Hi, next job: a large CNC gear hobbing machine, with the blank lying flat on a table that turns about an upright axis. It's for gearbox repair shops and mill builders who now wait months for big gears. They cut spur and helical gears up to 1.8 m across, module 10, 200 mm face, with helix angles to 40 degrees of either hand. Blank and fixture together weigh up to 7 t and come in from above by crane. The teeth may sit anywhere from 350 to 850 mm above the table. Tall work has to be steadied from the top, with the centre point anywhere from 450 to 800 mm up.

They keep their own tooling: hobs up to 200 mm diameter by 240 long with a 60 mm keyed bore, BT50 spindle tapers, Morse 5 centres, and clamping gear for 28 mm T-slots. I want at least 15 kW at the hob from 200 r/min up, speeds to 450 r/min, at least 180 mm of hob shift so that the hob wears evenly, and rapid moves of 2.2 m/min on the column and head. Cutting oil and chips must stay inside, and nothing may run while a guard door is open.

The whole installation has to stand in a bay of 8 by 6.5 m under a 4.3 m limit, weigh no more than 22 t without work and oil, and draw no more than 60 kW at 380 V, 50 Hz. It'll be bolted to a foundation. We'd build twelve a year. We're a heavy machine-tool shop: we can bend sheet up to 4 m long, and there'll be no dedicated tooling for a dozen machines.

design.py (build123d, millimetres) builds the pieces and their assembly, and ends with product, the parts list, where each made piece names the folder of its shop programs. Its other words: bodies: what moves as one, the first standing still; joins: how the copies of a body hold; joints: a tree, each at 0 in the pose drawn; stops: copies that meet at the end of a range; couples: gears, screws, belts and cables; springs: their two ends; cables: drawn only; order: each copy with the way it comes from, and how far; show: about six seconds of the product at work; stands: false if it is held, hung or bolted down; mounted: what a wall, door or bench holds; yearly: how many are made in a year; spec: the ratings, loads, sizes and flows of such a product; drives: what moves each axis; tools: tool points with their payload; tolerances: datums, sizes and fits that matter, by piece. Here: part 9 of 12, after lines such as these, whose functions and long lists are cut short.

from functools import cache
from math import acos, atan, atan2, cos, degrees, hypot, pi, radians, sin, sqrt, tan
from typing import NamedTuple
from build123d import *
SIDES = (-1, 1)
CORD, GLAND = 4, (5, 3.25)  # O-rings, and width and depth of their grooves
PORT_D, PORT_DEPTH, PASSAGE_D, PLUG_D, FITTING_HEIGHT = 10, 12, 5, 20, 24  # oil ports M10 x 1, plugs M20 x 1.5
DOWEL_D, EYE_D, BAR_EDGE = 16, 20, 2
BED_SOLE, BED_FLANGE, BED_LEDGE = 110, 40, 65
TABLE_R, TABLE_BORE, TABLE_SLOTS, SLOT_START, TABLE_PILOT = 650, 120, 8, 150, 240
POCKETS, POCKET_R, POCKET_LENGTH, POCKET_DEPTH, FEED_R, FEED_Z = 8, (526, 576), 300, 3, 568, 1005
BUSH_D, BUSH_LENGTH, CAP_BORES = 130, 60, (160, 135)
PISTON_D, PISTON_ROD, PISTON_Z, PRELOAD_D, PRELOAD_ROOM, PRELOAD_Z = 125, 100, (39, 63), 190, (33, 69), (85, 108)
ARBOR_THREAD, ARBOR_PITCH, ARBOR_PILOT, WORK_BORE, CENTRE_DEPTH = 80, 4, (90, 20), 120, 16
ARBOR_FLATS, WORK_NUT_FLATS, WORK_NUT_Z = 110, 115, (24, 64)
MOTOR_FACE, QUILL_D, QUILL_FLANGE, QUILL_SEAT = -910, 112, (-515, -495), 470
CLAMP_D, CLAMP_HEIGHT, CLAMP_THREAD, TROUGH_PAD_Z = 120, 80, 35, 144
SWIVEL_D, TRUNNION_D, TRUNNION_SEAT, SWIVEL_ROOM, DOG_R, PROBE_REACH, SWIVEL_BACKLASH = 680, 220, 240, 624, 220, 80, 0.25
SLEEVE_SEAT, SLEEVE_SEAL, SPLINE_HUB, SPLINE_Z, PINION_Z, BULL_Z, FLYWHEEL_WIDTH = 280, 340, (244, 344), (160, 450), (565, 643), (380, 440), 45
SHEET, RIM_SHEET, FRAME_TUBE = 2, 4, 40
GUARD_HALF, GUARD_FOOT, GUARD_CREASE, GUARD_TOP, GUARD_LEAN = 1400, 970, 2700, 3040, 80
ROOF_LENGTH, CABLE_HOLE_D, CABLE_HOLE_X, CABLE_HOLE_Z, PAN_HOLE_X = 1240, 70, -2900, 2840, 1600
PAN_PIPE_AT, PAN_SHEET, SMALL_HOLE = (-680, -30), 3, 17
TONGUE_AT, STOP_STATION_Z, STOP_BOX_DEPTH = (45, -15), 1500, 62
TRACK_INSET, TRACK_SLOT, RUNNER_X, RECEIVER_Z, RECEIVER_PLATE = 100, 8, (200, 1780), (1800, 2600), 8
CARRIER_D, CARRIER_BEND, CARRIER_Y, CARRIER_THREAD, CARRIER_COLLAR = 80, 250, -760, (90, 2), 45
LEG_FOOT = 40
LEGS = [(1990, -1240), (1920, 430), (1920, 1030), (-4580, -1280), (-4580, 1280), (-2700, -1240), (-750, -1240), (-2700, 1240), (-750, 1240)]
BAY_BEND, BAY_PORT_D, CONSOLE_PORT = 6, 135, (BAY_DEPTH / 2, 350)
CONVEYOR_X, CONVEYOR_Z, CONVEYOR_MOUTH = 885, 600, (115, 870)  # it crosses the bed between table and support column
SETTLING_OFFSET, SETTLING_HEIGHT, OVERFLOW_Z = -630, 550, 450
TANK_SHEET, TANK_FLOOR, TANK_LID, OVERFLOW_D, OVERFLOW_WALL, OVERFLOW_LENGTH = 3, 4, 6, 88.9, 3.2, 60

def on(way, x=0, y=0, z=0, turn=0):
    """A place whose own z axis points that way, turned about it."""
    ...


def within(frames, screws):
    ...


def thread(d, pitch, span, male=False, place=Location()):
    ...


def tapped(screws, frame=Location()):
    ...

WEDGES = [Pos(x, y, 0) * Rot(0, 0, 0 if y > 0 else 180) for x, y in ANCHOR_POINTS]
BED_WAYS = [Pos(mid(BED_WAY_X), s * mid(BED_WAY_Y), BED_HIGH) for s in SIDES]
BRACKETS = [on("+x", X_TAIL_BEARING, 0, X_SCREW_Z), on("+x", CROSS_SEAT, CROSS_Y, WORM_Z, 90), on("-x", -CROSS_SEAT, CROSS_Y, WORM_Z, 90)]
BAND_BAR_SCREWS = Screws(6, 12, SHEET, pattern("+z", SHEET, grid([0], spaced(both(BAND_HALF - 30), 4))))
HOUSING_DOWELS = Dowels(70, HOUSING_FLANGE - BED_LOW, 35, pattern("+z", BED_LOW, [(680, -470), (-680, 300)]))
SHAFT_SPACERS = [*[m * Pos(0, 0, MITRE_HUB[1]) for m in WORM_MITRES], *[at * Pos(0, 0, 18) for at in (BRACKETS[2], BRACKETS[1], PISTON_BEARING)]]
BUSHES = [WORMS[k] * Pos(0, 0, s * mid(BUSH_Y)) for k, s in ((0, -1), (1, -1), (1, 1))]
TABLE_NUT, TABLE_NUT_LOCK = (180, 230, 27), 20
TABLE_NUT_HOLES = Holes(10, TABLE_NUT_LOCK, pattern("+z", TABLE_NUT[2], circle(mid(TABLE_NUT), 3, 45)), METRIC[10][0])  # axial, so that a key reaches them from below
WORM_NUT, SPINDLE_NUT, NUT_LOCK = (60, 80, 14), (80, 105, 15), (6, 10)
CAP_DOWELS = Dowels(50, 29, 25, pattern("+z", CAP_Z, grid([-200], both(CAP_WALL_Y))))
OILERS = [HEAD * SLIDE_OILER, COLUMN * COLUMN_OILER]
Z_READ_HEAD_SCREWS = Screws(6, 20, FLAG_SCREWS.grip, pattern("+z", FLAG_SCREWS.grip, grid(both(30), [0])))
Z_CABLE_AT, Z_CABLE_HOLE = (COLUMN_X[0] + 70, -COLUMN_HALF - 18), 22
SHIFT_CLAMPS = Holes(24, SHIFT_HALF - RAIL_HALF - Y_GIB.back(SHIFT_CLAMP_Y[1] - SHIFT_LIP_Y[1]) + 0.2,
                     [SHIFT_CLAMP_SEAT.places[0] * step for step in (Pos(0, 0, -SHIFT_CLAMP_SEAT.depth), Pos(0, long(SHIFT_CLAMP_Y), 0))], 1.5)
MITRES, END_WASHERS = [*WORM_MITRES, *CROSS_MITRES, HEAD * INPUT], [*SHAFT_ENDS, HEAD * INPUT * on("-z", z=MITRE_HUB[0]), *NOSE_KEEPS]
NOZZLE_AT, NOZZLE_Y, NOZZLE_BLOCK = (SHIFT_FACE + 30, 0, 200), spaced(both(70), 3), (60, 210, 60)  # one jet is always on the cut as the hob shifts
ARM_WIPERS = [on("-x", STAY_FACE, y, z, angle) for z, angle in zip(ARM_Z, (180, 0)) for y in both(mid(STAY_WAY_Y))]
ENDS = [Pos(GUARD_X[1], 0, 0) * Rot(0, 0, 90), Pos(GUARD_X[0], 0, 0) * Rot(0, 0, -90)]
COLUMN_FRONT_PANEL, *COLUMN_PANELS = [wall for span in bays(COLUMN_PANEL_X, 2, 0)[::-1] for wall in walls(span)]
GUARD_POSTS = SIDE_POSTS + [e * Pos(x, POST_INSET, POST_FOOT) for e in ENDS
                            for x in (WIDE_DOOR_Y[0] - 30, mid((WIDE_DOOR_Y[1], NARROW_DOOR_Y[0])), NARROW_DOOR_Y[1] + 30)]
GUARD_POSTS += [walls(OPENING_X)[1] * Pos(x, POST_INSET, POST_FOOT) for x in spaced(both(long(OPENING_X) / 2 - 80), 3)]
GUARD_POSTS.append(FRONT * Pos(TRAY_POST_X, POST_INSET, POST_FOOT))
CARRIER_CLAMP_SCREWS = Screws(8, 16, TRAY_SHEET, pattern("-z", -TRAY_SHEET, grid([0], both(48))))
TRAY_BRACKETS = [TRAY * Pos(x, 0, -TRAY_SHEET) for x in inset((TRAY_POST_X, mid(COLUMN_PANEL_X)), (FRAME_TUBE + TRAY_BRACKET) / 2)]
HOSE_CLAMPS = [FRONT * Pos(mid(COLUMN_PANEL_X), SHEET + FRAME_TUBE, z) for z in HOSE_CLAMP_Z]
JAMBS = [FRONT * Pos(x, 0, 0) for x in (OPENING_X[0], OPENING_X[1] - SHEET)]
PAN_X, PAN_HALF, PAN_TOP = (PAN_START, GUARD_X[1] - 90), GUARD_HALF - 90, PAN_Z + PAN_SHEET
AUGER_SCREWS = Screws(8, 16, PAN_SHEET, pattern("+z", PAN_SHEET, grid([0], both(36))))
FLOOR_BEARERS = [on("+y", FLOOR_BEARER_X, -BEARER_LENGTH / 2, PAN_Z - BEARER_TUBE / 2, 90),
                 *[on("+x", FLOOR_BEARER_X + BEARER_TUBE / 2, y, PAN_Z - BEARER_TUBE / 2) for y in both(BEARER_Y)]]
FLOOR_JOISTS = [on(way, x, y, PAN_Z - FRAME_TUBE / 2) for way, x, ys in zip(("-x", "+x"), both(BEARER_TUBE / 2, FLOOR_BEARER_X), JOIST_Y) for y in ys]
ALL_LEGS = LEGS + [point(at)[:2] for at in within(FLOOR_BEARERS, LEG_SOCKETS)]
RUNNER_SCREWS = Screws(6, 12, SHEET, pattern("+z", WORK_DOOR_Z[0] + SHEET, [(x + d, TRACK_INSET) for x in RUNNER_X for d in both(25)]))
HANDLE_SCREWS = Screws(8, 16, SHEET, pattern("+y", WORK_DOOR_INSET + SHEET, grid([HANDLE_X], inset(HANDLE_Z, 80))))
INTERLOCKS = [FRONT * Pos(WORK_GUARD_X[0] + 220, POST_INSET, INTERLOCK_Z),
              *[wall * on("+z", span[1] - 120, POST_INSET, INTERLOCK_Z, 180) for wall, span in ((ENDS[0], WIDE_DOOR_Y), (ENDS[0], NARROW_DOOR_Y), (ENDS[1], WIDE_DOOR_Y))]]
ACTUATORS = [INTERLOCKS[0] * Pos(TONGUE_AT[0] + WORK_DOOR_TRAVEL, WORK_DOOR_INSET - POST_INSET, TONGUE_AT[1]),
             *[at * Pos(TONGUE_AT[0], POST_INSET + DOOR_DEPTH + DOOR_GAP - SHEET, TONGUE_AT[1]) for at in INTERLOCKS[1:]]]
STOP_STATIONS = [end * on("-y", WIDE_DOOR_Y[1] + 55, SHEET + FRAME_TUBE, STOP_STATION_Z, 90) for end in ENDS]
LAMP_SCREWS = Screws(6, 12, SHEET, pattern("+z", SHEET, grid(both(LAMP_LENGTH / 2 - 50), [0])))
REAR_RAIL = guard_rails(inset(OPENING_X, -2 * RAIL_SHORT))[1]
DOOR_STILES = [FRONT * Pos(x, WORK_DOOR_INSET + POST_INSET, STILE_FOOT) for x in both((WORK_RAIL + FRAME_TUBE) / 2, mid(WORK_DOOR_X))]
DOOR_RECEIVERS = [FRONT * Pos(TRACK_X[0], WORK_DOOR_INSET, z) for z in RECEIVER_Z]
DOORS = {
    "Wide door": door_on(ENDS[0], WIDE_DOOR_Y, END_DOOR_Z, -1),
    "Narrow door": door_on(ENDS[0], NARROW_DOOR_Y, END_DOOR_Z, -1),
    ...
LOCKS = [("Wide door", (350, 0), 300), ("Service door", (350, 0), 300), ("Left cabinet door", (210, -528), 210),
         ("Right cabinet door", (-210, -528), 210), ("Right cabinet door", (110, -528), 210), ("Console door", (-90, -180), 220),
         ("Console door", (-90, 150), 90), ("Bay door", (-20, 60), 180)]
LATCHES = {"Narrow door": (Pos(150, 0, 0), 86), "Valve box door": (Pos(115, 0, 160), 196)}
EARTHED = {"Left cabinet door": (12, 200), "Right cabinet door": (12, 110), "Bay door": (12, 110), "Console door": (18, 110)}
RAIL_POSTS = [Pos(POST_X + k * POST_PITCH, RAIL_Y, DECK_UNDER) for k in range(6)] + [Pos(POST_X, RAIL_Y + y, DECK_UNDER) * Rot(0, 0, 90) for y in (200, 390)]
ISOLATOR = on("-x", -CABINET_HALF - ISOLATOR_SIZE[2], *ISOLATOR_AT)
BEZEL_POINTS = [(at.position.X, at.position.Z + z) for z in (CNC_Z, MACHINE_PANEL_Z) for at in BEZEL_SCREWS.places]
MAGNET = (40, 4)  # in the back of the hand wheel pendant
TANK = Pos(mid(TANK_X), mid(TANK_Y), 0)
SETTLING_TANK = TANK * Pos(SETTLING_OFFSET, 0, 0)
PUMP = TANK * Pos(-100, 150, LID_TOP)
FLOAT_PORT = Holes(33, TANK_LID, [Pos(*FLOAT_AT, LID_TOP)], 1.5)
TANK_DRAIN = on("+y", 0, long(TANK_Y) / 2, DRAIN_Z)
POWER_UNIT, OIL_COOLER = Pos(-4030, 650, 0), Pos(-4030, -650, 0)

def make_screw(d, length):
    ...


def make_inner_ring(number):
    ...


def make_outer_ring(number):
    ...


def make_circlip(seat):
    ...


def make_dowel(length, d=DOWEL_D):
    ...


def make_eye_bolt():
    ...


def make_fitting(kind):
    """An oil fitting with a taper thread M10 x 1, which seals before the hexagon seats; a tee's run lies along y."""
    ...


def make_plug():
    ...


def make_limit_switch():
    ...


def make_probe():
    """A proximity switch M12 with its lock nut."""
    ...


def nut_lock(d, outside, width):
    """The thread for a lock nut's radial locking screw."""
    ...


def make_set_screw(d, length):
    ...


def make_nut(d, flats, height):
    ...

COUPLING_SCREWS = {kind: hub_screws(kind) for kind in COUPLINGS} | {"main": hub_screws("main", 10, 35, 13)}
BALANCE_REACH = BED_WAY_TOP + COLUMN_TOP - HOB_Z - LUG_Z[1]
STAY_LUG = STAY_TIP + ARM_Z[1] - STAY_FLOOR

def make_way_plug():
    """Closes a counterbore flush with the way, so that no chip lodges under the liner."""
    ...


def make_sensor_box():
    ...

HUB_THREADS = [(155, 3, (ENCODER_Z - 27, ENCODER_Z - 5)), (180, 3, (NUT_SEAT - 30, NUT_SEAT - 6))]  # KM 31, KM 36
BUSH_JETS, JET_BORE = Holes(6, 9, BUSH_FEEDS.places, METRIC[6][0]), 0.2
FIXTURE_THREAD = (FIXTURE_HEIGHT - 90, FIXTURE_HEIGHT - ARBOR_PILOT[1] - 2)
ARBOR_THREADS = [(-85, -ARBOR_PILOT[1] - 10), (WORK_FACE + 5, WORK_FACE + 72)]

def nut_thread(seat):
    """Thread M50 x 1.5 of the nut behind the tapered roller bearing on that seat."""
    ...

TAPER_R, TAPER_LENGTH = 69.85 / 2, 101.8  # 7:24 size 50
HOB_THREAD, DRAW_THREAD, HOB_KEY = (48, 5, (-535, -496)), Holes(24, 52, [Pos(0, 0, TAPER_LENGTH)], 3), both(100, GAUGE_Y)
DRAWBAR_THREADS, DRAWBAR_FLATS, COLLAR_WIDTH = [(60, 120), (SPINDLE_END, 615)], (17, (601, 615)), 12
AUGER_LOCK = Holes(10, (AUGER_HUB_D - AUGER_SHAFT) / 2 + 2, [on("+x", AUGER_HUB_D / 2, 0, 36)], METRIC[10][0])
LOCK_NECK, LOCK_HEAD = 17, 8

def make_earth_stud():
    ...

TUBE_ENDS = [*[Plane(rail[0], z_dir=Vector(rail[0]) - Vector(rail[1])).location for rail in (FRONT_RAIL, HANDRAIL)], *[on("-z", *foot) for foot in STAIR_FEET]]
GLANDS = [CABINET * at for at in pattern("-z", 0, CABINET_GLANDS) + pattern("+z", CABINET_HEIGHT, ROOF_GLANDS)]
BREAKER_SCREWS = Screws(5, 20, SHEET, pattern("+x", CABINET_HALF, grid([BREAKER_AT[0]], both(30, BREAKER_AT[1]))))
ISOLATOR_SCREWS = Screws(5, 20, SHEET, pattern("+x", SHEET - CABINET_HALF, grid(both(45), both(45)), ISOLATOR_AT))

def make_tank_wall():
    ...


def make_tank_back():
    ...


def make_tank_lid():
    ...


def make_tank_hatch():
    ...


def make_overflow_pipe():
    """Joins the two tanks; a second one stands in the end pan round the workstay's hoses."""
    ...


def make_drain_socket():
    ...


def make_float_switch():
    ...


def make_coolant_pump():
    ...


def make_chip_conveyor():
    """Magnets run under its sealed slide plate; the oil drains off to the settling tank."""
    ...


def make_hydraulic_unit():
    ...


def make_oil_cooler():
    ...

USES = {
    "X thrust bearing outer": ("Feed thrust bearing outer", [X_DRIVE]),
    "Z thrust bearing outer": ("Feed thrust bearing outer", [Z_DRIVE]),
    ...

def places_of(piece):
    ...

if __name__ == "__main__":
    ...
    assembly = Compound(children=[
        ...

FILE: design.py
        TANK * on("+x", (SETTLING_OFFSET - OVERFLOW_LENGTH) / 2, 0, OVERFLOW_Z) * make_overflow_pipe(),  # Overflow pipe-1
        Pos(PAN_HOLE_X, 0, PAN_TOP) * make_overflow_pipe(),  # Overflow pipe-2
        TANK * make_tank_wall(),  # Tank wall-1
        TANK * make_tank_back(),  # Tank back-1
        TANK * make_tank_lid(),  # Tank lid-1
        TANK * make_tank_hatch(),  # Tank hatch-1
        TANK * FLOAT_PORT.places[0] * make_float_switch(),  # Float switch-1
        *[at * TANK_DRAIN * make_drain_socket() for at in (TANK, SETTLING_TANK)],  # Drain socket
        PUMP * make_coolant_pump(),  # Coolant pump-1
        Pos(CONVEYOR_X, 0, 0) * make_chip_conveyor(),  # Chip conveyor-1
        POWER_UNIT * make_hydraulic_unit(),  # Hydraulic unit-1
        OIL_COOLER * make_oil_cooler(),  # Oil cooler-1
        # Standard parts
        *[at * make_dowel(50) for at in places_of("Dowel 16x50")],  # Dowel 16x50
        *[at * make_dowel(70) for at in places_of("Dowel 16x70")],  # Dowel 16x70
        *[at * make_circlip(40) for at in places_of("Shaft circlip")],  # Shaft circlip
        *[at * make_circlip(80) for at in places_of("Bore circlip")],  # Bore circlip
        *[at * make_limit_switch() for at in places_of("Limit switch")],  # Limit switch
        *[at * make_probe() for at in places_of("Head limit switch")],  # Head limit switch
        *[at * make_sensor_box() for at in places_of("Junction box")],  # Junction box
        *[at * make_plug() for at in places_of("Screw plug")],  # Screw plug
        *[at * make_eye_bolt() for at in places_of("Eye bolt")],  # Eye bolt
        *[at * make_fitting("union") for at in places_of("Tube union")],  # Tube union
        *[at * make_fitting("nipple") for at in places_of("Lubricating nipple")],  # Lubricating nipple
        *[at * make_inner_ring(6208) for at in places_of("Bearing 6208 inner")],  # Bearing 6208 inner
        *[at * make_outer_ring(6208) for at in places_of("Bearing 6208 outer")],  # Bearing 6208 outer
        *[at * make_inner_ring("NU310") for at in places_of("Bearing NU310 inner")],  # Bearing NU310 inner
        *[at * make_outer_ring("NU310") for at in places_of("Bearing NU310 outer")],  # Bearing NU310 outer
        *[at * make_inner_ring(32010) for at in places_of("Bearing 32010 inner")],  # Bearing 32010 inner
        *[at * make_outer_ring(32010) for at in places_of("Bearing 32010 outer")],  # Bearing 32010 outer
        *[at * make_nut(22, 27, 5) for at in places_of("Panel nut")],  # Panel nut
        *[at * make_earth_stud() for at in places_of("Earth stud")],  # Earth stud
        *[at * make_way_plug() for at in places_of("Way plug")],  # Way plug
        *[at * make_set_screw(TABLE_NUT_HOLES.d, TABLE_NUT_LOCK) for at in places_of("Locking screw")],  # Locking screw
        *[at * make_set_screw(*NUT_LOCK) for at in places_of("Nut locking screw")],  # Nut locking screw
        *[at * make_screw(5, 8) for at in places_of("Screw M5x8")],  # Screw M5x8
        *[at * make_screw(5, 20) for at in places_of("Screw M5x20")],  # Screw M5x20
        *[at * make_screw(6, 12) for at in places_of("Screw M6x12")],  # Screw M6x12
        *[at * make_screw(6, 20) for at in places_of("Screw M6x20")],  # Screw M6x20
        *[at * make_screw(6, 40) for at in places_of("Screw M6x40")],  # Screw M6x40
        *[at * make_screw(6, 60) for at in places_of("Screw M6x60")],  # Screw M6x60
        *[at * make_screw(8, 16) for at in places_of("Screw M8x16")],  # Screw M8x16
        *[at * make_screw(8, 25) for at in places_of("Screw M8x25")],  # Screw M8x25
        *[at * make_screw(8, 50) for at in places_of("Screw M8x50")],  # Screw M8x50
        *[at * make_screw(8, 80) for at in places_of("Screw M8x80")],  # Screw M8x80
        *[at * make_screw(10, 35) for at in places_of("Screw M10x35")],  # Screw M10x35
        *[at * make_screw(10, 50) for at in places_of("Screw M10x50")],  # Screw M10x50
        *[at * make_screw(12, 25) for at in places_of("Screw M12x25")],  # Screw M12x25
        *[at * make_screw(12, 40) for at in places_of("Screw M12x40")],  # Screw M12x40
        *[at * make_screw(12, 50) for at in places_of("Screw M12x50")],  # Screw M12x50
        *[at * make_screw(12, 75) for at in places_of("Screw M12x75")],  # Screw M12x75
        *[at * make_screw(12, 130) for at in places_of("Screw M12x130")],  # Screw M12x130
        *[at * make_screw(16, 50) for at in places_of("Screw M16x50")],  # Screw M16x50
        *[at * make_screw(16, 60) for at in places_of("Screw M16x60")],  # Screw M16x60
        *[at * make_screw(16, 80) for at in places_of("Screw M16x80")],  # Screw M16x80
        *[at * make_screw(20, 80) for at in places_of("Screw M20x80")],  # Screw M20x80
        *[at * make_screw(20, 200) for at in places_of("Screw M20x200")],  # Screw M20x200
        *[at * make_screw(24, 80) for at in places_of("Screw M24x80")],  # Screw M24x80
    ])


# ---------------------------------------------------------------- product

IRON, MILD, DC01, C45, BRONZE = "cast iron GJL-300", "mild steel S235", "steel DC01", "steel C45", "bronze CuSn12"
SHAFT_STEEL, GEAR_STEEL, NITRIDING = "alloy steel 42CrMo4", "case-hardening steel 20MnCr5", "nitriding steel 31CrMoV9"
WHITE, BLACK, SLATE, BLUE, PRIMER = "#dcdde0 paint", "#1c1d20 paint", "#30343f paint", "#1e2c5c paint", "#c08428 paint"
DARK_GREY, MID_GREY, PALE_GREY, MOTOR_GREY = "#38383a paint", "#626163 paint", "#8e9498 paint", "#2c2e32 paint"
BRIGHT, BLACKENED, SILVER = "steel", "blackened steel", "#b4b8ba paint"

FEED_SERVO = "servo motor 8 N m 3000 rpm 2.5 kW with planetary gearbox 10:1"
BRAKED_SERVO = "servo motor 8 N m 3000 rpm 2.5 kW with brake and planetary gearbox 10:1"
SHIFT_SERVO = "servo motor 6 N m 2000 rpm 1.3 kW with brake"
TABLE_SERVO = "servo motor 48 N m 1500 rpm 7.5 kW"
SPINDLE_MOTOR = "spindle servo motor 235 N m 18.5 kW from 750 to 3000 rpm"
AUGER_MOTOR = "geared motor 380 V 90 W, 30 rpm, 20 N m, with thermal switch and shaft seal"
ROLLER_COVER = "spring roller way cover with stainless band, 1140 wide, 800 stroke"
X_BALL_SCREW, Z_BALL_SCREW, Y_BALL_SCREW = "ball screw 63 x 10, 1280 long", "ball screw 63 x 10, 1610 long", "ball screw 32 x 5, 413 long"
FEED_THRUST, SHIFT_THRUST = "screw-mounted thrust bearing 50 x 115 x 34", "screw-mounted thrust bearing 25 x 75 x 28"
FEED_COUPLING = "clamping bellows coupling 40/40, 200 N m"
BALANCE_CYLINDER, WORKSTAY_CYLINDER = "hydraulic cylinder 80/36 x 720", "hydraulic cylinder 80/45 x 500 with pilot check valve"
ENCODER, LIVE_CENTRE, BACK_NUT = "hollow-shaft angle encoder 160 mm, 5 V", "live centre MT5", "back nut M22 x 1.5"
DOOR_TRACK, HINGE = "linear door track with two runners and end stops", "weld-on hinge 20 x 100 with stop at 120 degrees"
LINEAR_SCALE = "sealed absolute linear encoder, measuring length 840, 5 V"
LIMIT_SWITCH, EYE_BOLT, PLUG = "inductive limit switch 40 x 40, 24 V", "eye bolt DIN 580 M20", "screw plug DIN 908 M20 x 1.5 with seal"
WORM_BEARING = "angular contact ball bearing 7312 B, 60 x 130 x 31, paired back to back"
NOSE_BEARING = "cylindrical roller bearing NU310, 50 x 110 x 27"
MITRE_BEARING = "tapered roller bearing 32010 X, 50 x 80 x 20"
SPINDLE_BEARING = "angular contact spindle bearing 7018 AC P4, 90 x 140 x 24, paired in tandem"
PROBE, UNION, NIPPLE = "inductive limit switch M12 x 1, 24 V", "tube union 6 mm, M10 x 1 taper", "lubricating nipple DIN 71412 A, M10 x 1 taper"
WIPER, LINER_STOCK = "way wiper 180 mm, polyurethane on steel", "PTFE slideway liner"
DOOR_LOCK, PADDLE_LATCH = "quarter-turn cabinet lock M22 x 1.5 with cam and friction spring", "clip-in paddle latch 116 x 90 with sprung bolt"
MAIN_ISOLATOR = "enclosed rotary main isolator 3-pole 125 A with detents, padlockable, IP65"
STACK_LAMP = "stack lamp 24 V 6 W with three plug-on modules"


def made(folder, material, finish, **more):
    return {"folder": folder, "material": material, "finish": finish, **more}


def bought(name, finish=None, grams=None, **more):
    return {"bought": name, **({"finish": finish, "grams": grams} if finish else {}), **more}


def dowel(dowels):
    return bought(f"ISO2338 {DOWEL_D}x{dowels.length}")


def o_ring(d):
    return bought(f"ORING {d - 7}x{CORD}", material="rubber NBR")


def screwed_in(name, finish, grams, d, pitch, length):
    return bought(name, finish, grams, threads=[thread(d, pitch, (-length, 0), True)])


def threaded(holes):
    return [thread(holes.d, holes.pitch, (0, -holes.depth), place=at) for at in holes.places]


def locking_nut(size, nut):
    return bought(f"lock nut {size} for a radial locking screw", BLACKENED, 4 * nut[0], threads=[thread(nut[0], 2, (0, nut[2])), *threaded(nut_lock(*nut))])


def door_seal(name, kind=""):
    door = DOORS[name]
    return bought(f"{kind}sealing frame {door.width:g} x {door.height:g} of self-adhesive foam strip 8 x 30", "black rubber",
                  round((door.width + door.height) / 14), material="foam")


def grommet(d, wall):
    return bought(f"edge grommet for hole {d}, wall {wall}", "black rubber", round(d / 8), material="rubber NBR")


PIECES = {
    # Bed
    "Bed": made("bed", IRON, SLATE),
    "Levelling wedge": bought("levelling wedge 230 x 150 x 110, 60 kN", PALE_GREY, 16000, threads=[thread(24, 3, (BED_SOLE, BED_SOLE - 48))]),
    "Bed way": made("bed_way", C45, BRIGHT),
    "Screw apron": made("screw_apron", MILD, PALE_GREY),
    "Way cover": bought(ROLLER_COVER, BRIGHT, 6500),
    "Way band": bought(ROLLER_COVER, BRIGHT, 820, material="stainless spring steel 301", flexible=True),
    "Way cover bar": bought(ROLLER_COVER, BRIGHT, 2100, threads=tapped(BAND_BAR_SCREWS)),
    "Stop block": made("stop_block", C45, BLACKENED),
    "Bearing bracket": made("bearing_bracket", MILD, SLATE),
    "Feed lantern": made("feed_lantern", IRON, PALE_GREY),
    "Feed thrust bearing outer": bought(FEED_THRUST, BRIGHT, 1700),
    "Feed motor": bought(FEED_SERVO, MOTOR_GREY, 27000),
    "Feed motor shaft": bought(FEED_SERVO, BRIGHT, 1200),
    "X ball screw": bought(X_BALL_SCREW, BRIGHT, 29000, threads=[thread(50, 1.5, (34, 58), True)]),
    "Feed thrust bearing inner": bought(FEED_THRUST, BRIGHT, 500),
    "Feed lock nut": bought("precision lock nut M50 x 1.5", BLACKENED, 400, threads=[thread(50, 1.5, (0, 22))]),
    "Feed coupling": bought(FEED_COUPLING, "aluminium", 900, threads=tapped(COUPLING_SCREWS["feed"])),
    "X ball nut": bought(X_BALL_SCREW, BRIGHT, 4200),
    "Linear scale": bought(LINEAR_SCALE, "aluminium", 2900),
    "Read head": bought(LINEAR_SCALE, "aluminium", 300, threads=tapped(Z_READ_HEAD_SCREWS)),
    "Trailing cover": made("trailing_cover", DC01, PALE_GREY),
    "Leading cover": made("leading_cover", DC01, PALE_GREY),
    # Table unit
    "Table housing": made("table_housing", IRON, SLATE),
    "Chamber gasket": made("chamber_gasket", "rubber NBR", "black rubber"),
    "Chamber cover": made("chamber_cover", MILD, SLATE),
    "Oil sight glass": bought("oil sight glass M33 x 1.5", "aluminium", 50, threads=[thread(33, 1.5, (-10, 0), True)]),
    "Filler breather": screwed_in("filler elbow M20 x 1.5 with breather cap", "zinc steel", 220, PLUG_D, 1.5, 8),
    "Overflow union": screwed_in("hose union M20 x 1.5, bore 14", "zinc steel", 90, PLUG_D, 1.5, 10),
    "Journal seal": bought("rotary shaft seal 190 x 220 x 15 NBR", "black rubber", 190, material="rubber NBR"),
    "Table oil distributor": bought("oil distributor, five outlets, with pressure switch 24 V", BLACKENED, 1700),
    "Restrictor tee": screwed_in("tee for 6 mm tube with capillary restrictor, M10 x 1 taper", "brass", 40, PORT_D, 1, 8),
    "Cone bush": made("cone_bush", BRONZE, "bronze"),
    "Cone shim": made("cone_shim", MILD, BRIGHT),
    "Encoder stator": bought(ENCODER, "aluminium", 4500),
    "Table lantern": made("table_lantern", IRON, SLATE),
    "Lantern O-ring": o_ring(CAP_BORES[0]),
    "Worm seal": bought("rotary shaft seal 50 x 72 x 8 NBR", "black rubber", 25, material="rubber NBR"),
    "Bearing cap": made("bearing_cap", C45, BLACKENED),
    "Preload cylinder": made("preload_cylinder", C45, BLACKENED),
    "Preload piston": made("preload_piston", C45, BRIGHT),
    "Cylinder O-ring": o_ring(CAP_BORES[1]),
    "Rod O-ring": o_ring(PISTON_ROD),
    "Piston O-ring": o_ring(PISTON_D),
    "Shaft spacer": made("shaft_spacer", C45, BRIGHT),
    "End washer": made("end_washer", C45, BLACKENED),
    "Preload cover": made("preload_cover", C45, BLACKENED),
    "Hydrostatic bush": made("hydrostatic_bush", BRONZE, "bronze"),
    "Restrictor jet": screwed_in(f"screw-in jet M6, bore {JET_BORE}", "brass", 1, BUSH_JETS.d, BUSH_JETS.pitch, BUSH_JETS.d),
    "Table motor": bought(TABLE_SERVO, MOTOR_GREY, 42000),
    "Table motor shaft": bought(TABLE_SERVO, BRIGHT, 1050),
    "Index bearing inner": bought(WORM_BEARING, BRIGHT, 600),
    "Index bearing outer": bought(WORM_BEARING, BRIGHT, 1150),
    "Table worm": made("table_worm", NITRIDING, BRIGHT),
    "Mitre gear": made("mitre_gear", GEAR_STEEL, BRIGHT),
    "Mitre key": bought("parallel key DIN 6885 A 12 x 8 x 40", BRIGHT, 28),
    "Worm lock nut": locking_nut("KMK 12", WORM_NUT),
    "Table coupling": bought("clamping bellows coupling 40/35, 200 N m", "aluminium", 900, threads=tapped(COUPLING_SCREWS["table"])),
    "Cross shaft": made("cross_shaft", SHAFT_STEEL, BRIGHT),
    "Table": made("table", IRON, BRIGHT),
    "Wheel hub": made("wheel_hub", IRON, PRIMER, threads=[thread(*nut, True) for nut in HUB_THREADS]),
    "Index wheel": made("index_wheel", BRONZE, "bronze"),
    "Thrust ring": made("thrust_ring", "acetal (POM)", "white plastic"),
    "Table nut": bought("precision lock nut M180 x 3 for three axial locking screws", BLACKENED, 3000,
                        threads=[thread(TABLE_NUT[0], 3, (0, TABLE_NUT[2])), *threaded(TABLE_NUT_HOLES)]),
    "Locking screw": bought(f"ISO4026 M{TABLE_NUT_HOLES.d}x{TABLE_NUT_LOCK}"),
    "Encoder rotor": bought(ENCODER, BRIGHT, 2500),
    "Encoder nut": bought("lock nut KM 31", BLACKENED, 2100, threads=[thread(155, 3, (0, 25))]),
    "Bore cap": made("bore_cap", C45, BLACKENED),
    "Cap O-ring": o_ring(TABLE_BORE),
    "Fixture": made("fixture", IRON, SLATE, threads=[thread(ARBOR_THREAD, ARBOR_PITCH, FIXTURE_THREAD[::-1])]),
    "T-nut": bought("T-nut DIN 508 28 M24", BLACKENED, 330, threads=[thread(24, 3, (-10, -46))]),
    "Work arbor": made("work_arbor", SHAFT_STEEL, BRIGHT, threads=[thread(ARBOR_THREAD, ARBOR_PITCH, span, True) for span in (ARBOR_THREADS[0], ARBOR_THREADS[1][::-1])]),
    "Work gear": bought("spur gear module 10, 80 teeth, 42CrMo4", BRIGHT, 510000),
    "Work nut": made("work_nut", C45, BLACKENED, threads=[thread(ARBOR_THREAD, ARBOR_PITCH, (0, WORK_NUT_Z[1]))]),
    # Column
    "Column": made("column", IRON, SLATE, inside=PRIMER),
    "Column way": made("column_way", C45, BRIGHT),
    "Column liner": made("column_liner", LINER_STOCK, "#3d6b62 plastic"),
    "Core cover": made("core_cover", DC01, SLATE),
    "Motor cover": made("motor_cover", DC01, SLATE),
    "Column keep plate": made("column_keep_plate", C45, BRIGHT),
    "Foot skirt": made("foot_skirt", "stainless steel 304", "stainless steel"),
    "Column gib": made("column_gib", BRONZE, "bronze"),
    "Way wiper": bought(WIPER, "black plastic", 200),
    "X nut bracket": made("x_nut_bracket", IRON, SLATE),
    "Column cap": made("column_cap", IRON, DARK_GREY),
    "Balance rod": bought(BALANCE_CYLINDER, "chrome", 12000, threads=[thread(30, 3.5, (BALANCE_REACH + 35, BALANCE_REACH - 10), True)]),
    "Rod nut": bought("ISO4032 M30"),
    "Valve box": made("valve_box", DC01, SLATE),
    "Valve box end": made("valve_box_end", DC01, SLATE),
    "Carrier fitting": screwed_in("end fitting M90 x 2 for round cable carrier 80", "aluminium", 480, *CARRIER_THREAD, 18),
    "Carrier nut": bought("back nut M90 x 2", "aluminium", 60, threads=[thread(*CARRIER_THREAD, (0, 10))]),
    "Small grommet": grommet(Z_CABLE_HOLE, SHEET),
    "Cable clip": bought("cable clip DIN 3016, 14 x 15", "zinc steel", 9),
    "Valve manifold": bought("manifold with four NG6 solenoid valves 24 V 30 W, an oil throttle and two scavenge ejectors", BLACKENED, 16000),
    "Arch bracket": made("arch_bracket", MILD, BLACK),
    "Arch post": made("arch_post", MILD, DARK_GREY),
    "Arch knee": made("arch_knee", MILD, DARK_GREY),
    "Arch beam": made("arch_beam", MILD, DARK_GREY),
    "Arch spout": made("arch_spout", MILD, DARK_GREY),
    "Z motor": bought(BRAKED_SERVO, MOTOR_GREY, 27000),
    "Z motor shaft": bought(BRAKED_SERVO, BRIGHT, 1200),
    "Z ball screw": bought(Z_BALL_SCREW, BRIGHT, 38000, threads=[thread(50, 1.5, (34, 58), True)]),
    "Z ball nut": bought(Z_BALL_SCREW, BRIGHT, 4200),
    # Axial slide
    "Axial slide": made("axial_slide", IRON, SLATE),
    "Slide keep plate": made("slide_keep_plate", C45, SLATE),
    "Slide gib": made("slide_gib", BRONZE, "bronze"),
    "Slide liner": made("slide_liner", LINER_STOCK, "#3d6b62 plastic"),
    "Keep liner": made("keep_liner", LINER_STOCK, "#3d6b62 plastic"),
    "Scale flag": made("scale_flag", MILD, BLACKENED),
    "Key hole cap": bought("push-in cap 14 mm, polyethylene", "black plastic", 2),
    "Oil distributor": bought("progressive oil distributor, eight outlets", BLACKENED, 1500),
    "Drive bracket": made("drive_bracket", IRON, SLATE),
    "Balance barrel": bought(BALANCE_CYLINDER, BLACK, 16000),
    "Trunnion bush": made("trunnion_bush", BRONZE, "bronze"),
    "Worm sleeve": made("worm_sleeve", MILD, BRIGHT),
    "Swivel worm": made("swivel_worm", NITRIDING, BRIGHT),
    # Hob head
    "Swivel body": made("swivel_body", IRON, SLATE),
    "Swivel wheel": made("swivel_wheel", BRONZE, "bronze"),
    "Swivel clamp": bought("spring clamping cylinder 40 kN, released by oil at 70 bar", BLACKENED, 5400, threads=[thread(20, 2.5, (0, CLAMP_HEIGHT))]),
    "T-bolt": bought("round-head T-slot bolt 22 M20", BLACKENED, 300, threads=[thread(20, 2.5, (CLAMP_THREAD, -5), True)]),
    "Y thrust bearing outer": bought(SHIFT_THRUST, BRIGHT, 600),
    "Y motor": bought(SHIFT_SERVO, MOTOR_GREY, 9500),
    "Y motor shaft": bought(SHIFT_SERVO, BRIGHT, 340),
    "Motor quill": made("motor_quill", IRON, SLATE),
    "Main motor": bought(SPINDLE_MOTOR, MOTOR_GREY, 170000),
    "Main motor shaft": bought(SPINDLE_MOTOR, BRIGHT, 2400),
    "Y ball screw": bought(Y_BALL_SCREW, BRIGHT, 2400, threads=[thread(25, 1.5, (28, 46), True)]),
    "Y thrust bearing inner": bought(SHIFT_THRUST, BRIGHT, 150),
    "Y lock nut": bought("precision lock nut M25 x 1.5", BLACKENED, 120, threads=[thread(25, 1.5, (0, 16))]),
    "Y coupling": bought("clamping bellows coupling 20/22, 30 N m", "aluminium", 300, threads=tapped(COUPLING_SCREWS["shift"])),
    "Input shaft": made("input_shaft", SHAFT_STEEL, BRIGHT, threads=[thread(*nut_thread(QUILL_SEAT), True)]),
    "Main coupling": bought("plug-in bellows coupling with clamping hubs 40/48, 400 N m", "aluminium", 2200, threads=tapped(COUPLING_SCREWS["main"])),

    "Spline mitre": made("spline_mitre", GEAR_STEEL, BRIGHT, threads=[thread(*nut_thread(SLEEVE_SEAT), True)]),
    "Sleeve spacer": made("sleeve_spacer", C45, BRIGHT),
    "Sleeve seal": bought("rotary shaft seal 45 x 80 x 8 NBR", "black rubber", 32, material="rubber NBR"),
    "Pinion seal": bought("rotary shaft seal 48 x 70 x 10 NBR", "black rubber", 26, material="rubber NBR"),
    "Pinion spacer": made("pinion_spacer", C45, BRIGHT),
    "Spline shaft": made("spline_shaft", SHAFT_STEEL, BRIGHT),
    "Hob pinion": made("hob_pinion", GEAR_STEEL, BRIGHT),
    "Pinion key": bought("parallel key DIN 6885 A 12 x 8 x 60", BRIGHT, 43),
    "Shift slide": made("shift_slide", IRON, SLATE),
    "Shift keep plate": made("shift_keep_plate", C45, BRIGHT),
    "Shift gib": made("shift_gib", BRONZE, "bronze"),
    "Shift clamp": screwed_in("threaded-body clamping cylinder M24 x 1.5, 4 kN at 70 bar", BLACKENED, 330, SHIFT_CLAMPS.d, SHIFT_CLAMPS.pitch, 34),
    "Y nut bracket": made("y_nut_bracket", C45, BLACKENED),
    "Y ball nut": bought(Y_BALL_SCREW, BRIGHT, 700),
    "Gear cover": made("gear_cover", MILD, SLATE),
    "Gear window": made("gear_window", "PSU", "#a8803c plastic"),
    "Window frame": made("window_frame", "stainless steel 304", "stainless steel"),
    "Spindle seal": bought("rotary shaft seal 70 x 100 x 10 NBR", "black rubber", 50, material="rubber NBR"),
    "Nose seal": bought("rotary shaft seal 105 x 130 x 12 NBR", "black rubber", 70, material="rubber NBR"),
    "Nose cap": made("nose_cap", C45, BLACKENED),
    "Outboard support": made("outboard_support", IRON, SLATE),
    "Outboard bush": made("outboard_bush", BRONZE, "bronze"),
    "Support clamp": made("support_clamp", C45, BLACKENED),
    "Nozzle block": made("nozzle_block", MILD, BLACKENED),
    "Coolant nozzle": made("coolant_nozzle", "copper", "copper"),
    "Spindle bearing inner": bought(SPINDLE_BEARING, BRIGHT, 420),
    "Spindle bearing outer": bought(SPINDLE_BEARING, BRIGHT, 730),
    "Hob spindle": made("hob_spindle", GEAR_STEEL, BRIGHT),
    "Drive key": made("drive_key", SHAFT_STEEL, BLACKENED),
    "Bearing spacer": made("bearing_spacer", C45, BRIGHT),
    "Gear spacer": made("gear_spacer", C45, BRIGHT),
    "Bull gear": made("bull_gear", GEAR_STEEL, BRIGHT),
    "Flywheel": made("flywheel", C45, BRIGHT),
    "Spindle key": bought("parallel key DIN 6885 A 22 x 14 x 95", BRIGHT, 220),
    "Spindle nut": locking_nut("KMK 16", SPINDLE_NUT),
    "Hob arbor": made("hob_arbor", GEAR_STEEL, BRIGHT, threads=[thread(24, 3, (TAPER_LENGTH, 55)), thread(*HOB_THREAD, True)]),
    "Drawbar": made("drawbar", SHAFT_STEEL, BRIGHT, threads=[thread(DRAW_THREAD.d, DRAW_THREAD.pitch, span, True)
                                                             for span in (DRAWBAR_THREADS[0], DRAWBAR_THREADS[1][::-1])]),
    "Drawbar collar": made("drawbar_collar", C45, BRIGHT),
    "Drawbar nut": bought("ISO7040 M24"),
    "Hob": bought("gear hob module 10, 200 x 240 x 60, high-speed steel, TiN", "brass", 33000),
    "Hob key": bought("parallel key DIN 6885 A 14 x 9 x 200", BRIGHT, 190),
    "Arbor spacer": made("arbor_spacer", SHAFT_STEEL, BRIGHT),
    "Journal sleeve": made("journal_sleeve", GEAR_STEEL, BRIGHT),
    "Arbor nut": bought("ISO4032 M48"),
    # Support column and workstay
    "Support column": made("support_column", IRON, SLATE),
    "Workstay barrel": bought(WORKSTAY_CYLINDER, BLACK, 14000),
    "Workstay slide": made("workstay_slide", IRON, SLATE),
    "Workstay arm": made("workstay_arm", IRON, SLATE),
    "Arm pin": made("arm_pin", SHAFT_STEEL, BRIGHT),
    "Arm keep plate": made("arm_keep_plate", C45, BRIGHT),
    "Arm gib": made("arm_gib", BRONZE, "bronze"),
    "Arm wiper": bought("way wiper 140 mm, polyurethane on steel", "black plastic", 160),
    "Workstay rod": bought(WORKSTAY_CYLINDER, "chrome", 12000, threads=[thread(30, 3.5, (STAY_LUG + 35, STAY_LUG - 10), True)]),
    "Centre body": bought(LIVE_CENTRE, BLACKENED, 4200),
    "Centre point": bought(LIVE_CENTRE, BRIGHT, 750),
    # Rim and guards
    "Front rim": made("front_rim", MILD, BLACK),
    "Rear rim": made("rear_rim", MILD, BLACK),
    "Column front rim": made("column_front_rim", MILD, BLACK),
    "Column rear rim": made("column_rear_rim", MILD, BLACK),
    "End rim": made("end_rim", MILD, BLACK),
    "Guard leg": made("guard_leg", MILD, DARK_GREY),
    "Levelling foot": bought("levelling foot M20, 70 mm", "zinc steel", 550, threads=[thread(20, 2.5, (LEG_FOOT + 40, LEG_FOOT), True)]),
    "Front pan": made("front_pan", MILD, PALE_GREY),
    "Rear pan": made("rear_pan", MILD, PALE_GREY),
    "End pan": made("end_pan", MILD, PALE_GREY),
    "Bed collar": made("bed_collar", MILD, PALE_GREY),
    "Bed seal": bought("self-adhesive sealing strip 40 x 6 of closed-cell NBR foam", "black rubber", 110, material="foam"),
    "Drum collar": made("drum_collar", MILD, PALE_GREY),
    "Column collar": made("column_collar", MILD, PALE_GREY),
    "Front chute": made("front_chute", MILD, PALE_GREY),
    "Rear chute": made("rear_chute", MILD, PALE_GREY),
    "Auger motor": bought(AUGER_MOTOR, MOTOR_GREY, 4500, threads=tapped(AUGER_SCREWS)),
    "Auger motor shaft": bought(AUGER_MOTOR, BRIGHT, 370),
    "Chip auger": bought("centreless chip auger 80 x 100, 2450 long, with hub", BLACKENED, 6500, threads=threaded(AUGER_LOCK)),
    "Front floor": made("front_floor", MILD, BLACK),
    "Rear floor": made("rear_floor", MILD, BLACK),
    "Floor bearer": made("floor_bearer", MILD, BLACK),
    "Floor joist": made("floor_joist", MILD, BLACK),
    "Carrier tray": made("carrier_tray", DC01, WHITE),
    "Tray bracket": made("tray_bracket", MILD, WHITE),
    "Carrier clamp": bought("end clamp for round cable carrier 80, with strain relief", "aluminium", 600, threads=tapped(CARRIER_CLAMP_SCREWS)),
    "Hose clamp": bought("fourfold hose clamp DIN 3015 on weld plate", "zinc steel", 330, material=MILD),
    "Pan grommet": grommet(SMALL_HOLE, PAN_SHEET),
    "Work guard panel": made("work_guard_panel", DC01, WHITE),
    "Column front panel": made("column_front_panel", DC01, WHITE),
    "Column guard panel": made("column_guard_panel", DC01, WHITE),
    "Rear panel": made("rear_panel", DC01, WHITE),
    "Work end panel": made("work_end_panel", DC01, WHITE),
    "Column end panel": made("column_end_panel", DC01, WHITE),
    "Guard roof": made("guard_roof", DC01, WHITE),
    "Guard post": made("guard_post", MILD, WHITE),
    "Switch bracket": made("switch_bracket", MILD, WHITE),
    "Work lamp": bought("LED machine lamp 24 V 24 W, IP67", "#e8e4d8 plastic", 1400, threads=tapped(LAMP_SCREWS)),
    "Cable grommet": grommet(CABLE_HOLE_D, SHEET),
    "Work guard rail": made("work_guard_rail", MILD, WHITE),
    "Column guard rail": made("column_guard_rail", MILD, WHITE),
    "Jamb": made("jamb", DC01, WHITE),
    "Door guide": made("door_guide", DC01, WHITE),
    "Door receiver": made("door_receiver", MILD, WHITE),
    "Door track": bought(DOOR_TRACK, BRIGHT, 9000),
    "Door switch": bought("guard locking safety switch 24 V 8 W, spring locked, 2500 N, with escape release", "#c0281e plastic", 450),
    "Switch actuator": bought("tongue for a guard locking switch, on a weld plate", "zinc steel", 35, material=MILD),
    "Stop box": bought("enclosure for one 22 mm button, IP65", "#d8b820 plastic", 160, threads=[thread(22, 1.5, (-STOP_BOX_DEPTH, -4))]),
    "Work door": made("work_door", DC01, MID_GREY),
    "Door window": made("door_window", "PC", "clear"),
    "Door handle": bought("bar handle 30 x 1190, aluminium", BLACK, 1200, threads=tapped(HANDLE_SCREWS)),
    "Door runner": bought(DOOR_TRACK, BRIGHT, 700, threads=tapped(RUNNER_SCREWS, Pos(RUNNER_X[0], TRACK_INSET, GUARD_FOOT))[:2]),
    # Hinged doors
    "Wide door": made("wide_door", DC01, DARK_GREY),
    "Narrow door": made("narrow_door", DC01, DARK_GREY),
    "Service door": made("service_door", DC01, DARK_GREY),
    "Left cabinet door": made("left_cabinet_door", DC01, WHITE),
    "Right cabinet door": made("right_cabinet_door", DC01, WHITE),
    "Bay door": made("bay_door", DC01, WHITE),
    "Console door": made("console_door", DC01, WHITE),
    "Valve box door": made("valve_box_door", DC01, SLATE),
    "Hinge post": bought(HINGE, PALE_GREY, 260, material=MILD),
    "Hinge leaf": bought(HINGE, PALE_GREY, 100, material=MILD),
    "Door lock": screwed_in(DOOR_LOCK, BLACK, 45, 22, 1.5, LOCK_NECK),
    "Lock cam": bought(DOOR_LOCK, "zinc steel", 75),
    "Long lock cam": bought(DOOR_LOCK, "zinc steel", 130),
    "Paddle latch": bought(PADDLE_LATCH, "#c8cacc plastic", 150),
    "Narrow door bolt": bought(PADDLE_LATCH, "zinc steel", 100),
    "Valve box bolt": bought(PADDLE_LATCH, "zinc steel", 180),
    "Wide door seal": door_seal("Wide door"),
    "Narrow door seal": door_seal("Narrow door"),
    "Left door seal": door_seal("Left cabinet door"),
    "Right door seal": door_seal("Right cabinet door", "three-sided "),
    "Lap strip": made("lap_strip", DC01, WHITE),
    "Bay door seal": door_seal("Bay door"),
    "Console door seal": door_seal("Console door"),
    "Slit window": made("slit_window", "PC", "#22262e plastic"),
    "Outlet grille": bought("clip-in outlet grille 140 x 50", "dark grey plastic", 60),
    # Platform and stair
    "Deck": made("deck", MILD, SILVER),
    "Stringer": made("stringer", MILD, BLACK),
    "Deck bearer": made("deck_bearer", MILD, BLACK),
    "Tread": made("tread", MILD, SILVER),
    "Platform leg": made("platform_leg", MILD, BLACK),
    "Cross brace": made("cross_brace", MILD, BLACK),
    "Long brace": made("long_brace", MILD, BLACK),
    "Short brace": made("short_brace", MILD, BLACK),
    "Stair brace": made("stair_brace", MILD, BLACK),
    "Rail post": made("rail_post", MILD, BLACK),
    "Stair post": made("stair_post", MILD, BLACK),
    "Front rail": made("front_rail", MILD, BLACK),
    "End rail": made("end_rail", MILD, BLACK),
    "Handrail": made("handrail", MILD, BLACK),
    "Tube cap": bought("ribbed insert for tube 30 x 3, polyethylene", "black plastic", 4),
    "Desk": made("desk", MILD, BLACK),
    "Desk shelf": made("desk_shelf", DC01, BLACK),
    # Cabinet and console
    "Cabinet shell": made("cabinet_shell", DC01, WHITE),
    "Cabinet floor": made("cabinet_floor", DC01, WHITE),
    "Cabinet roof": made("cabinet_roof", DC01, WHITE),
    "Cabinet stand": made("cabinet_stand", MILD, WHITE),
    "Stand floor": made("stand_floor", MILD, WHITE),
    "Stand panel": made("stand_panel", DC01, WHITE),
    "Riser front": made("riser_front", DC01, WHITE),
    "Riser back": made("riser_back", DC01, WHITE),
    "Bay shell": made("bay_shell", DC01, WHITE),
    "Bay side": made("bay_side", DC01, WHITE),
    "Bay roof": made("bay_roof", DC01, WHITE),
    "Riser side": made("riser_side", DC01, WHITE),
    "Cabinet foot": made("cabinet_foot", MILD, WHITE),
    "Lubrication unit": bought("lubrication unit 18 l, 380 V 0.25 kW, 20 bar", DARK_GREY, 24000),
    "Stack lamp": bought(STACK_LAMP, "#e8e4d8 plastic", 130, threads=[thread(22, 1.5, (-15, 0), True)]),
    "Running light": bought(STACK_LAMP, "#1f8a55 plastic", 40),
    "Warning light": bought(STACK_LAMP, "#e08a1e plastic", 40),
    "Alarm light": bought(STACK_LAMP, "#c0281e plastic", 40),
    "Panel nut": bought(BACK_NUT, "zinc steel", 9, threads=[thread(22, 1.5, (0, 5))]),
    "Cable gland": bought("cable gland M40 x 1.5, IP68, with a sealing insert for its cables", "black plastic", 60, threads=[thread(40, 1.5, (-15, 0), True)]),
    "Gland nut": bought("back nut M40 x 1.5", "black plastic", 8, threads=[thread(40, 1.5, (0, 8))]),
    "Filter fan": bought("clip-in filter fan 220 V 20 W", "black plastic", 700),
    "Large filter fan": bought("clip-in filter fan 220 V 45 W, 250 m3/h", "dark grey plastic", 1700),
    "Main breaker": bought("moulded-case circuit breaker 3-pole 380 V 100 A, 25 kA", "#2a5a8c plastic", 900, threads=tapped(BREAKER_SCREWS)),
    "Line contactor": bought("contactor 380 V 95 A with mirror contact, coil 24 V", "dark grey plastic", 1700),
    "Roof vent": bought("clip-in roof vent 300 x 140", "black plastic", 1500),
    "Main isolator": bought(MAIN_ISOLATOR, "grey plastic", 2200, threads=tapped(ISOLATOR_SCREWS, ISOLATOR)),
    "Isolator handle": bought(MAIN_ISOLATOR, "#c0281e plastic", 40),
    "Bay grommet": grommet(BAY_PORT_D, 2 * SHEET),
    "Earth stud": bought("weld-on earth stud M6 with washers and nuts", "zinc steel", 10, material=MILD),
    "Plate spacer": made("plate_spacer", MILD, WHITE),
    "Bay plate": made("bay_plate", "galvanised steel DX51D", "zinc steel"),
    "Motor module": bought("booksize motor module 600 V 45 A", "#4c5054 plastic", 9000),
    "Mounting plate": made("mounting_plate", "galvanised steel DX51D", "zinc steel"),
    "Upright wire duct": bought("slotted wiring duct 45 x 60, upright", "grey plastic", 450),
    "Upright duct lid": bought("slotted wiring duct 45 x 60, upright", "#cfcfd4 plastic", 150),
    "Long wire duct": bought("slotted wiring duct 45 x 60, long", "grey plastic", 450),
    "Long duct lid": bought("slotted wiring duct 45 x 60, long", "#cfcfd4 plastic", 150),
    "Short wire duct": bought("slotted wiring duct 45 x 60, short", "grey plastic", 200),
    "Short duct lid": bought("slotted wiring duct 45 x 60, short", "#cfcfd4 plastic", 65),
    "DIN rail": bought("DIN rail 35 x 7.5, 440 long", "zinc steel", 150),
    "Board rail": bought("DIN rail 35 x 7.5, 250 long", "zinc steel", 85),
    "Line module": bought("booksize line module 380 V 36 kW", "#4c5054 plastic", 7000),
    "Axis module": bought("booksize double motor module 600 V 2 x 9 A", "#4c5054 plastic", 4500),
    "Power supply": bought("power supply 24 V 20 A", "aluminium", 1000),
    "Line reactor": bought("line reactor 380 V 90 A", "#a89c60 paint", 10000),
    "Control transformer": bought("control transformer 380/220 V 1000 VA", BLACK, 12000),
    "Interface board": bought("input and output interface module 24 V", "#4f8a62 plastic", 250),
    "Control breaker": bought("miniature circuit breaker 2-pole, one each of C10, D4 and C20 from the left", "white plastic", 220),
    "Motor breaker": bought("motor protection breaker 380 V, one each of 10 A, 3.2 A, 5 A and 2 A from the left", "white plastic", 300),
    "Contactor": bought("contactor 380 V 25 A, coil 24 V", "dark grey plastic", 400),
    "Relay": bought("plug-in relay 24 V with socket", "black plastic", 90),
    "Safety relay": bought("safety relay 24 V, two channels", "#d8b820 plastic", 250),
    "Terminal row": bought("row of 32 terminals 10 mm2", "grey plastic", 800),
    "Earth block": bought("earth distribution terminal block, eight ways, 35 mm2", "#8fae2c plastic", 220),
    "Console shell": made("console_shell", DC01, WHITE),
    "Console end": made("console_end", DC01, WHITE),
    "Clinch nut": bought("CLINCH M5"),
    "CNC unit": bought("panel CNC with 10.4 inch screen, 24 V 60 W", "#3c3e42 plastic", 4500),
    "Machine panel": bought("machine control panel 24 V 5 W", "#3c3e42 plastic", 1500),
    "Stop button": bought("emergency stop button 22 mm, two break contacts", "#c0281e plastic", 90, threads=[thread(22, 1.5, (-45, 0), True)]),
    "Hand wheel": bought("hand wheel pendant 5 V with emergency stop and enabling switch", "#3c3e42 plastic", 600),
    "Pendant magnet": bought(f"MAGNET {MAGNET[0]}x{MAGNET[1]}"),
    # Coolant and hydraulics
    "Tank floor": made("tank_floor", MILD, BLUE),
    "Settling tank wall": made("settling_tank_wall", MILD, BLACK),
    "Settling tank back": made("settling_tank_back", MILD, BLACK),
    "Overflow pipe": made("overflow_pipe", MILD, BLACK),
    "Tank baffle": made("tank_baffle", MILD, BLACK),
    "Tank wall": made("tank_wall", MILD, BLUE),
    "Tank back": made("tank_back", MILD, BLUE),
    "Tank lid": made("tank_lid", MILD, BLUE),
    "Tank hatch": made("tank_hatch", DC01, BLUE),
    "Float switch": screwed_in("float switch 24 V, stem 640, M33 x 1.5", "brass", 450, FLOAT_PORT.d, FLOAT_PORT.pitch, 12),
    "Drain socket": made("drain_socket", MILD, BLACK),
    "Coolant pump": bought("immersion coolant pump 380 V 1.1 kW, 150 l/min", MOTOR_GREY, 24000),
    "Chip conveyor": bought("magnetic chip conveyor 300 wide, 380 V 0.37 kW", BLACK, 260000),
    "Hydraulic unit": bought("hydraulic power unit 100 l, 380 V 3 kW, 70 bar, with relief valve and accumulator", PALE_GREY, 170000),
    "Oil cooler": bought("oil cooler 380 V 2 kW", PALE_GREY, 85000),
    # Standard parts
    "Shaft circlip": bought("circlip DIN 471 40 x 1.75", BLACKENED, 6, material="spring steel", flexible=True),
    "Bore circlip": bought("circlip DIN 472 80 x 2.5", BLACKENED, 22, material="spring steel", flexible=True),
    "Limit switch": bought(LIMIT_SWITCH, "#d8b820 plastic", 190),
    "Junction box": bought("sensor junction box 8 x M12, 24 V", "black plastic", 260),
    "Screw plug": screwed_in(PLUG, "zinc steel", 45, PLUG_D, 1.5, 12),
    "Dowel 16x70": dowel(HOUSING_DOWELS),
    "Eye bolt": screwed_in(EYE_BOLT, "zinc steel", 450, EYE_D, 2.5, 30),
    "Tube union": screwed_in(UNION, "brass", 25, PORT_D, 1, 8),
    "Dowel 16x50": dowel(CAP_DOWELS),
    "Head limit switch": screwed_in(PROBE, "chrome", 70, 12, 1, PROBE_REACH),
    "Lubricating nipple": screwed_in(NIPPLE, "zinc steel", 10, PORT_D, 1, 8),
    "Bearing 6208 inner": bought("BEARING 6208"),
    "Bearing 6208 outer": bought("BEARING 6208"),
    "Bearing NU310 inner": bought(NOSE_BEARING, BRIGHT, 350),
    "Bearing NU310 outer": bought(NOSE_BEARING, BRIGHT, 800),
    "Bearing 32010 inner": bought(MITRE_BEARING, BRIGHT, 130),
    "Bearing 32010 outer": bought(MITRE_BEARING, BRIGHT, 250),
    "Way plug": bought("steel plug 33 x 8 for a guideway's screw holes", BRIGHT, 53),
    "Nut locking screw": bought(f"ISO4026 M{NUT_LOCK[0]}x{NUT_LOCK[1]}"),
    **{piece: bought(piece.replace("Screw", "ISO4762")) for piece, _ in USES.values() if piece.startswith("Screw M")},
}

# Pieces of which there is more than one copy
COUNT = {
    "Levelling wedge": len(WEDGES), "Bed way": len(BED_WAYS), "Stop block": 4, "Bearing bracket": len(BRACKETS), "Feed lantern": 2,
    "Hydrostatic bush": len(BUSHES), "Index bearing inner": 2, "Index bearing outer": 2, "Table worm": 2, "Mitre gear": 5, "Mitre key": 5, "T-nut": 4,
    "Column way": 2, "Column keep plate": 2, "Foot skirt": 2, "Valve box end": 2, "Slide keep plate": 2, "Swivel clamp": 4, "T-bolt": 4,
    "Shift keep plate": 2, "Support clamp": 2, "Spindle bearing inner": 4,
    "Spindle bearing outer": 4, "Drive key": 2, "Arbor spacer": 2, "Arm keep plate": 2, "End rim": len(ENDS), "Guard leg": len(ALL_LEGS), "Levelling foot": len(ALL_LEGS),
    "Work guard panel": 2, "Guard roof": len(ENDS), "Guard post": len([*GUARD_POSTS, REAR_RAIL, *DOOR_STILES]), "Work guard rail": 4, "Column guard rail": 2, "Jamb": len(JAMBS),
    "Door switch": len(INTERLOCKS), "Door runner": 2, "Hinge post": 16, "Hinge leaf": 16, "Door lock": len(LOCKS), "Stringer": 2,
    "Deck bearer": 4, "Tread": 4, "Platform leg": 6, "Cross brace": 2, "Long brace": 2, "Rail post": len(RAIL_POSTS), "Stair post": 3, "Riser side": 2,
    "Cabinet foot": 4, "Cable gland": len(GLANDS), "Gland nut": len(GLANDS), "Plate spacer": 8, "Motor module": 2, "Upright wire duct": 3, "Upright duct lid": 3,
    "Long wire duct": 2, "Long duct lid": 2, "Short wire duct": 4, "Short duct lid": 4, "DIN rail": 3, "Axis module": 2, "Interface board": 2,
    "Control breaker": 3, "Motor breaker": 4, "Contactor": 4, "Relay": 5, "Console end": 2, "Tank floor": 2, "Restrictor tee": POCKETS, "Rod O-ring": 2,
    "Piston O-ring": 2, "Shaft spacer": len(SHAFT_SPACERS) + 1, "End washer": len(END_WASHERS), "Arm wiper": len(ARM_WIPERS), "Drain socket": 2,
    "Column liner": 2, "Core cover": 2, "Slide liner": 2, "Oil distributor": len(OILERS), "Key hole cap": 2, "Shift clamp": 2,
    "Switch bracket": len(INTERLOCKS + STOP_STATIONS), "Switch actuator": len(ACTUATORS), "Work lamp": len(ENDS), "Cable grommet": 3, "Lock cam": len(LOCKS) - 1,
    "Wide door seal": 2, "Clinch nut": len(BEZEL_POINTS), "Tube cap": len(TUBE_ENDS), "Column guard panel": len(COLUMN_PANELS),
    "Tray bracket": len(TRAY_BRACKETS), "Hose clamp": len(HOSE_CLAMPS), "Restrictor jet": len(within(BUSHES, BUSH_JETS)), "Coolant nozzle": len(NOZZLE_Y),
    "Stop box": len(STOP_STATIONS), "Pan grommet": 3, "Overflow pipe": 2, "Cone shim": 2, "Keep liner": 2, "Door receiver": len(DOOR_RECEIVERS),
    "Floor bearer": len(FLOOR_BEARERS), "Floor joist": len(FLOOR_JOISTS),
    **dict.fromkeys(("Bed collar", "Drum collar", "Column collar", "Auger motor", "Auger motor shaft", "Chip auger"), len(SIDES)),
}


COPIES = {}
for use, (piece, places) in USES.items():
    before = sum(len(COPIES[other]) for other in COPIES if USES[other][0] == piece)
    COPIES[use] = [f"{piece}-{before + k + 1}" for k in range(len(places))]
COPIES |= {piece: [f"{piece}-{k + 1}" for k in range(len(places_of(piece)) or COUNT.get(piece, 1))] for piece in PIECES}


def every(*names):
    """All copies of these pieces or uses; the name of a copy or a group stands for itself."""
    return [copy for name in names for copy in COPIES.get(name, [name])]


def some(name, *numbers):
    return [COPIES[name][k - 1] for k in numbers]


def shaft_ends(*numbers):
    return [copy for name in ("Shaft spacer", "End washer", "End screw") for copy in some(name, *numbers)]


COPIES["Arm washer"], COPIES["Rear guard rail"] = every("Shaft spacer")[-1:], every("Guard post")[-3:-2]
COPIES["Door stile"], COPIES["Door rail"] = every("Guard post")[-2:], every("Work guard rail")[-2:]
COPIES["Floor leg"], COPIES["Floor foot"] = every("Guard leg")[len(LEGS):], every("Levelling foot")[len(LEGS):]
COPIES["Cam"] = every("Lock cam", "Long lock cam")
COPIES["Latch"], COPIES["Bolt"] = every("Narrow door latch", "Valve box latch"), every("Narrow door bolt", "Valve box bolt")
COPIES["Door seal"] = every("Wide door seal", "Narrow door seal", "Left door seal", "Right door seal", "Bay door seal", "Console door seal")
# The door of each copy of a fitting
OWNERS = {**dict.fromkeys(("Hinge post", "Hinge leaf"), [name for name, door in DOORS.items() for _ in door.hinges]),
          **dict.fromkeys(("Door lock", "Cam", "Lock back nut"), [lock[0] for lock in LOCKS]), "Latch": LATCHES, "Bolt": LATCHES, "Door stud": EARTHED,
          "Wall stud": EARTHED,
          "Door seal": ["Wide door", "Service door", "Narrow door", *EARTHED], "Switch actuator": ["Work door", "Wide door", "Narrow door", "Service door"],
          "Slit window": ["Wide door"], "Lap strip": ["Right cabinet door"], "Outlet grille": ["Bay door"]}


def fitted(name, *doors):
    """The copies of a fitting that belong to these doors."""
    return [copy for copy, owner in zip(every(name), OWNERS[name]) if owner in doors]
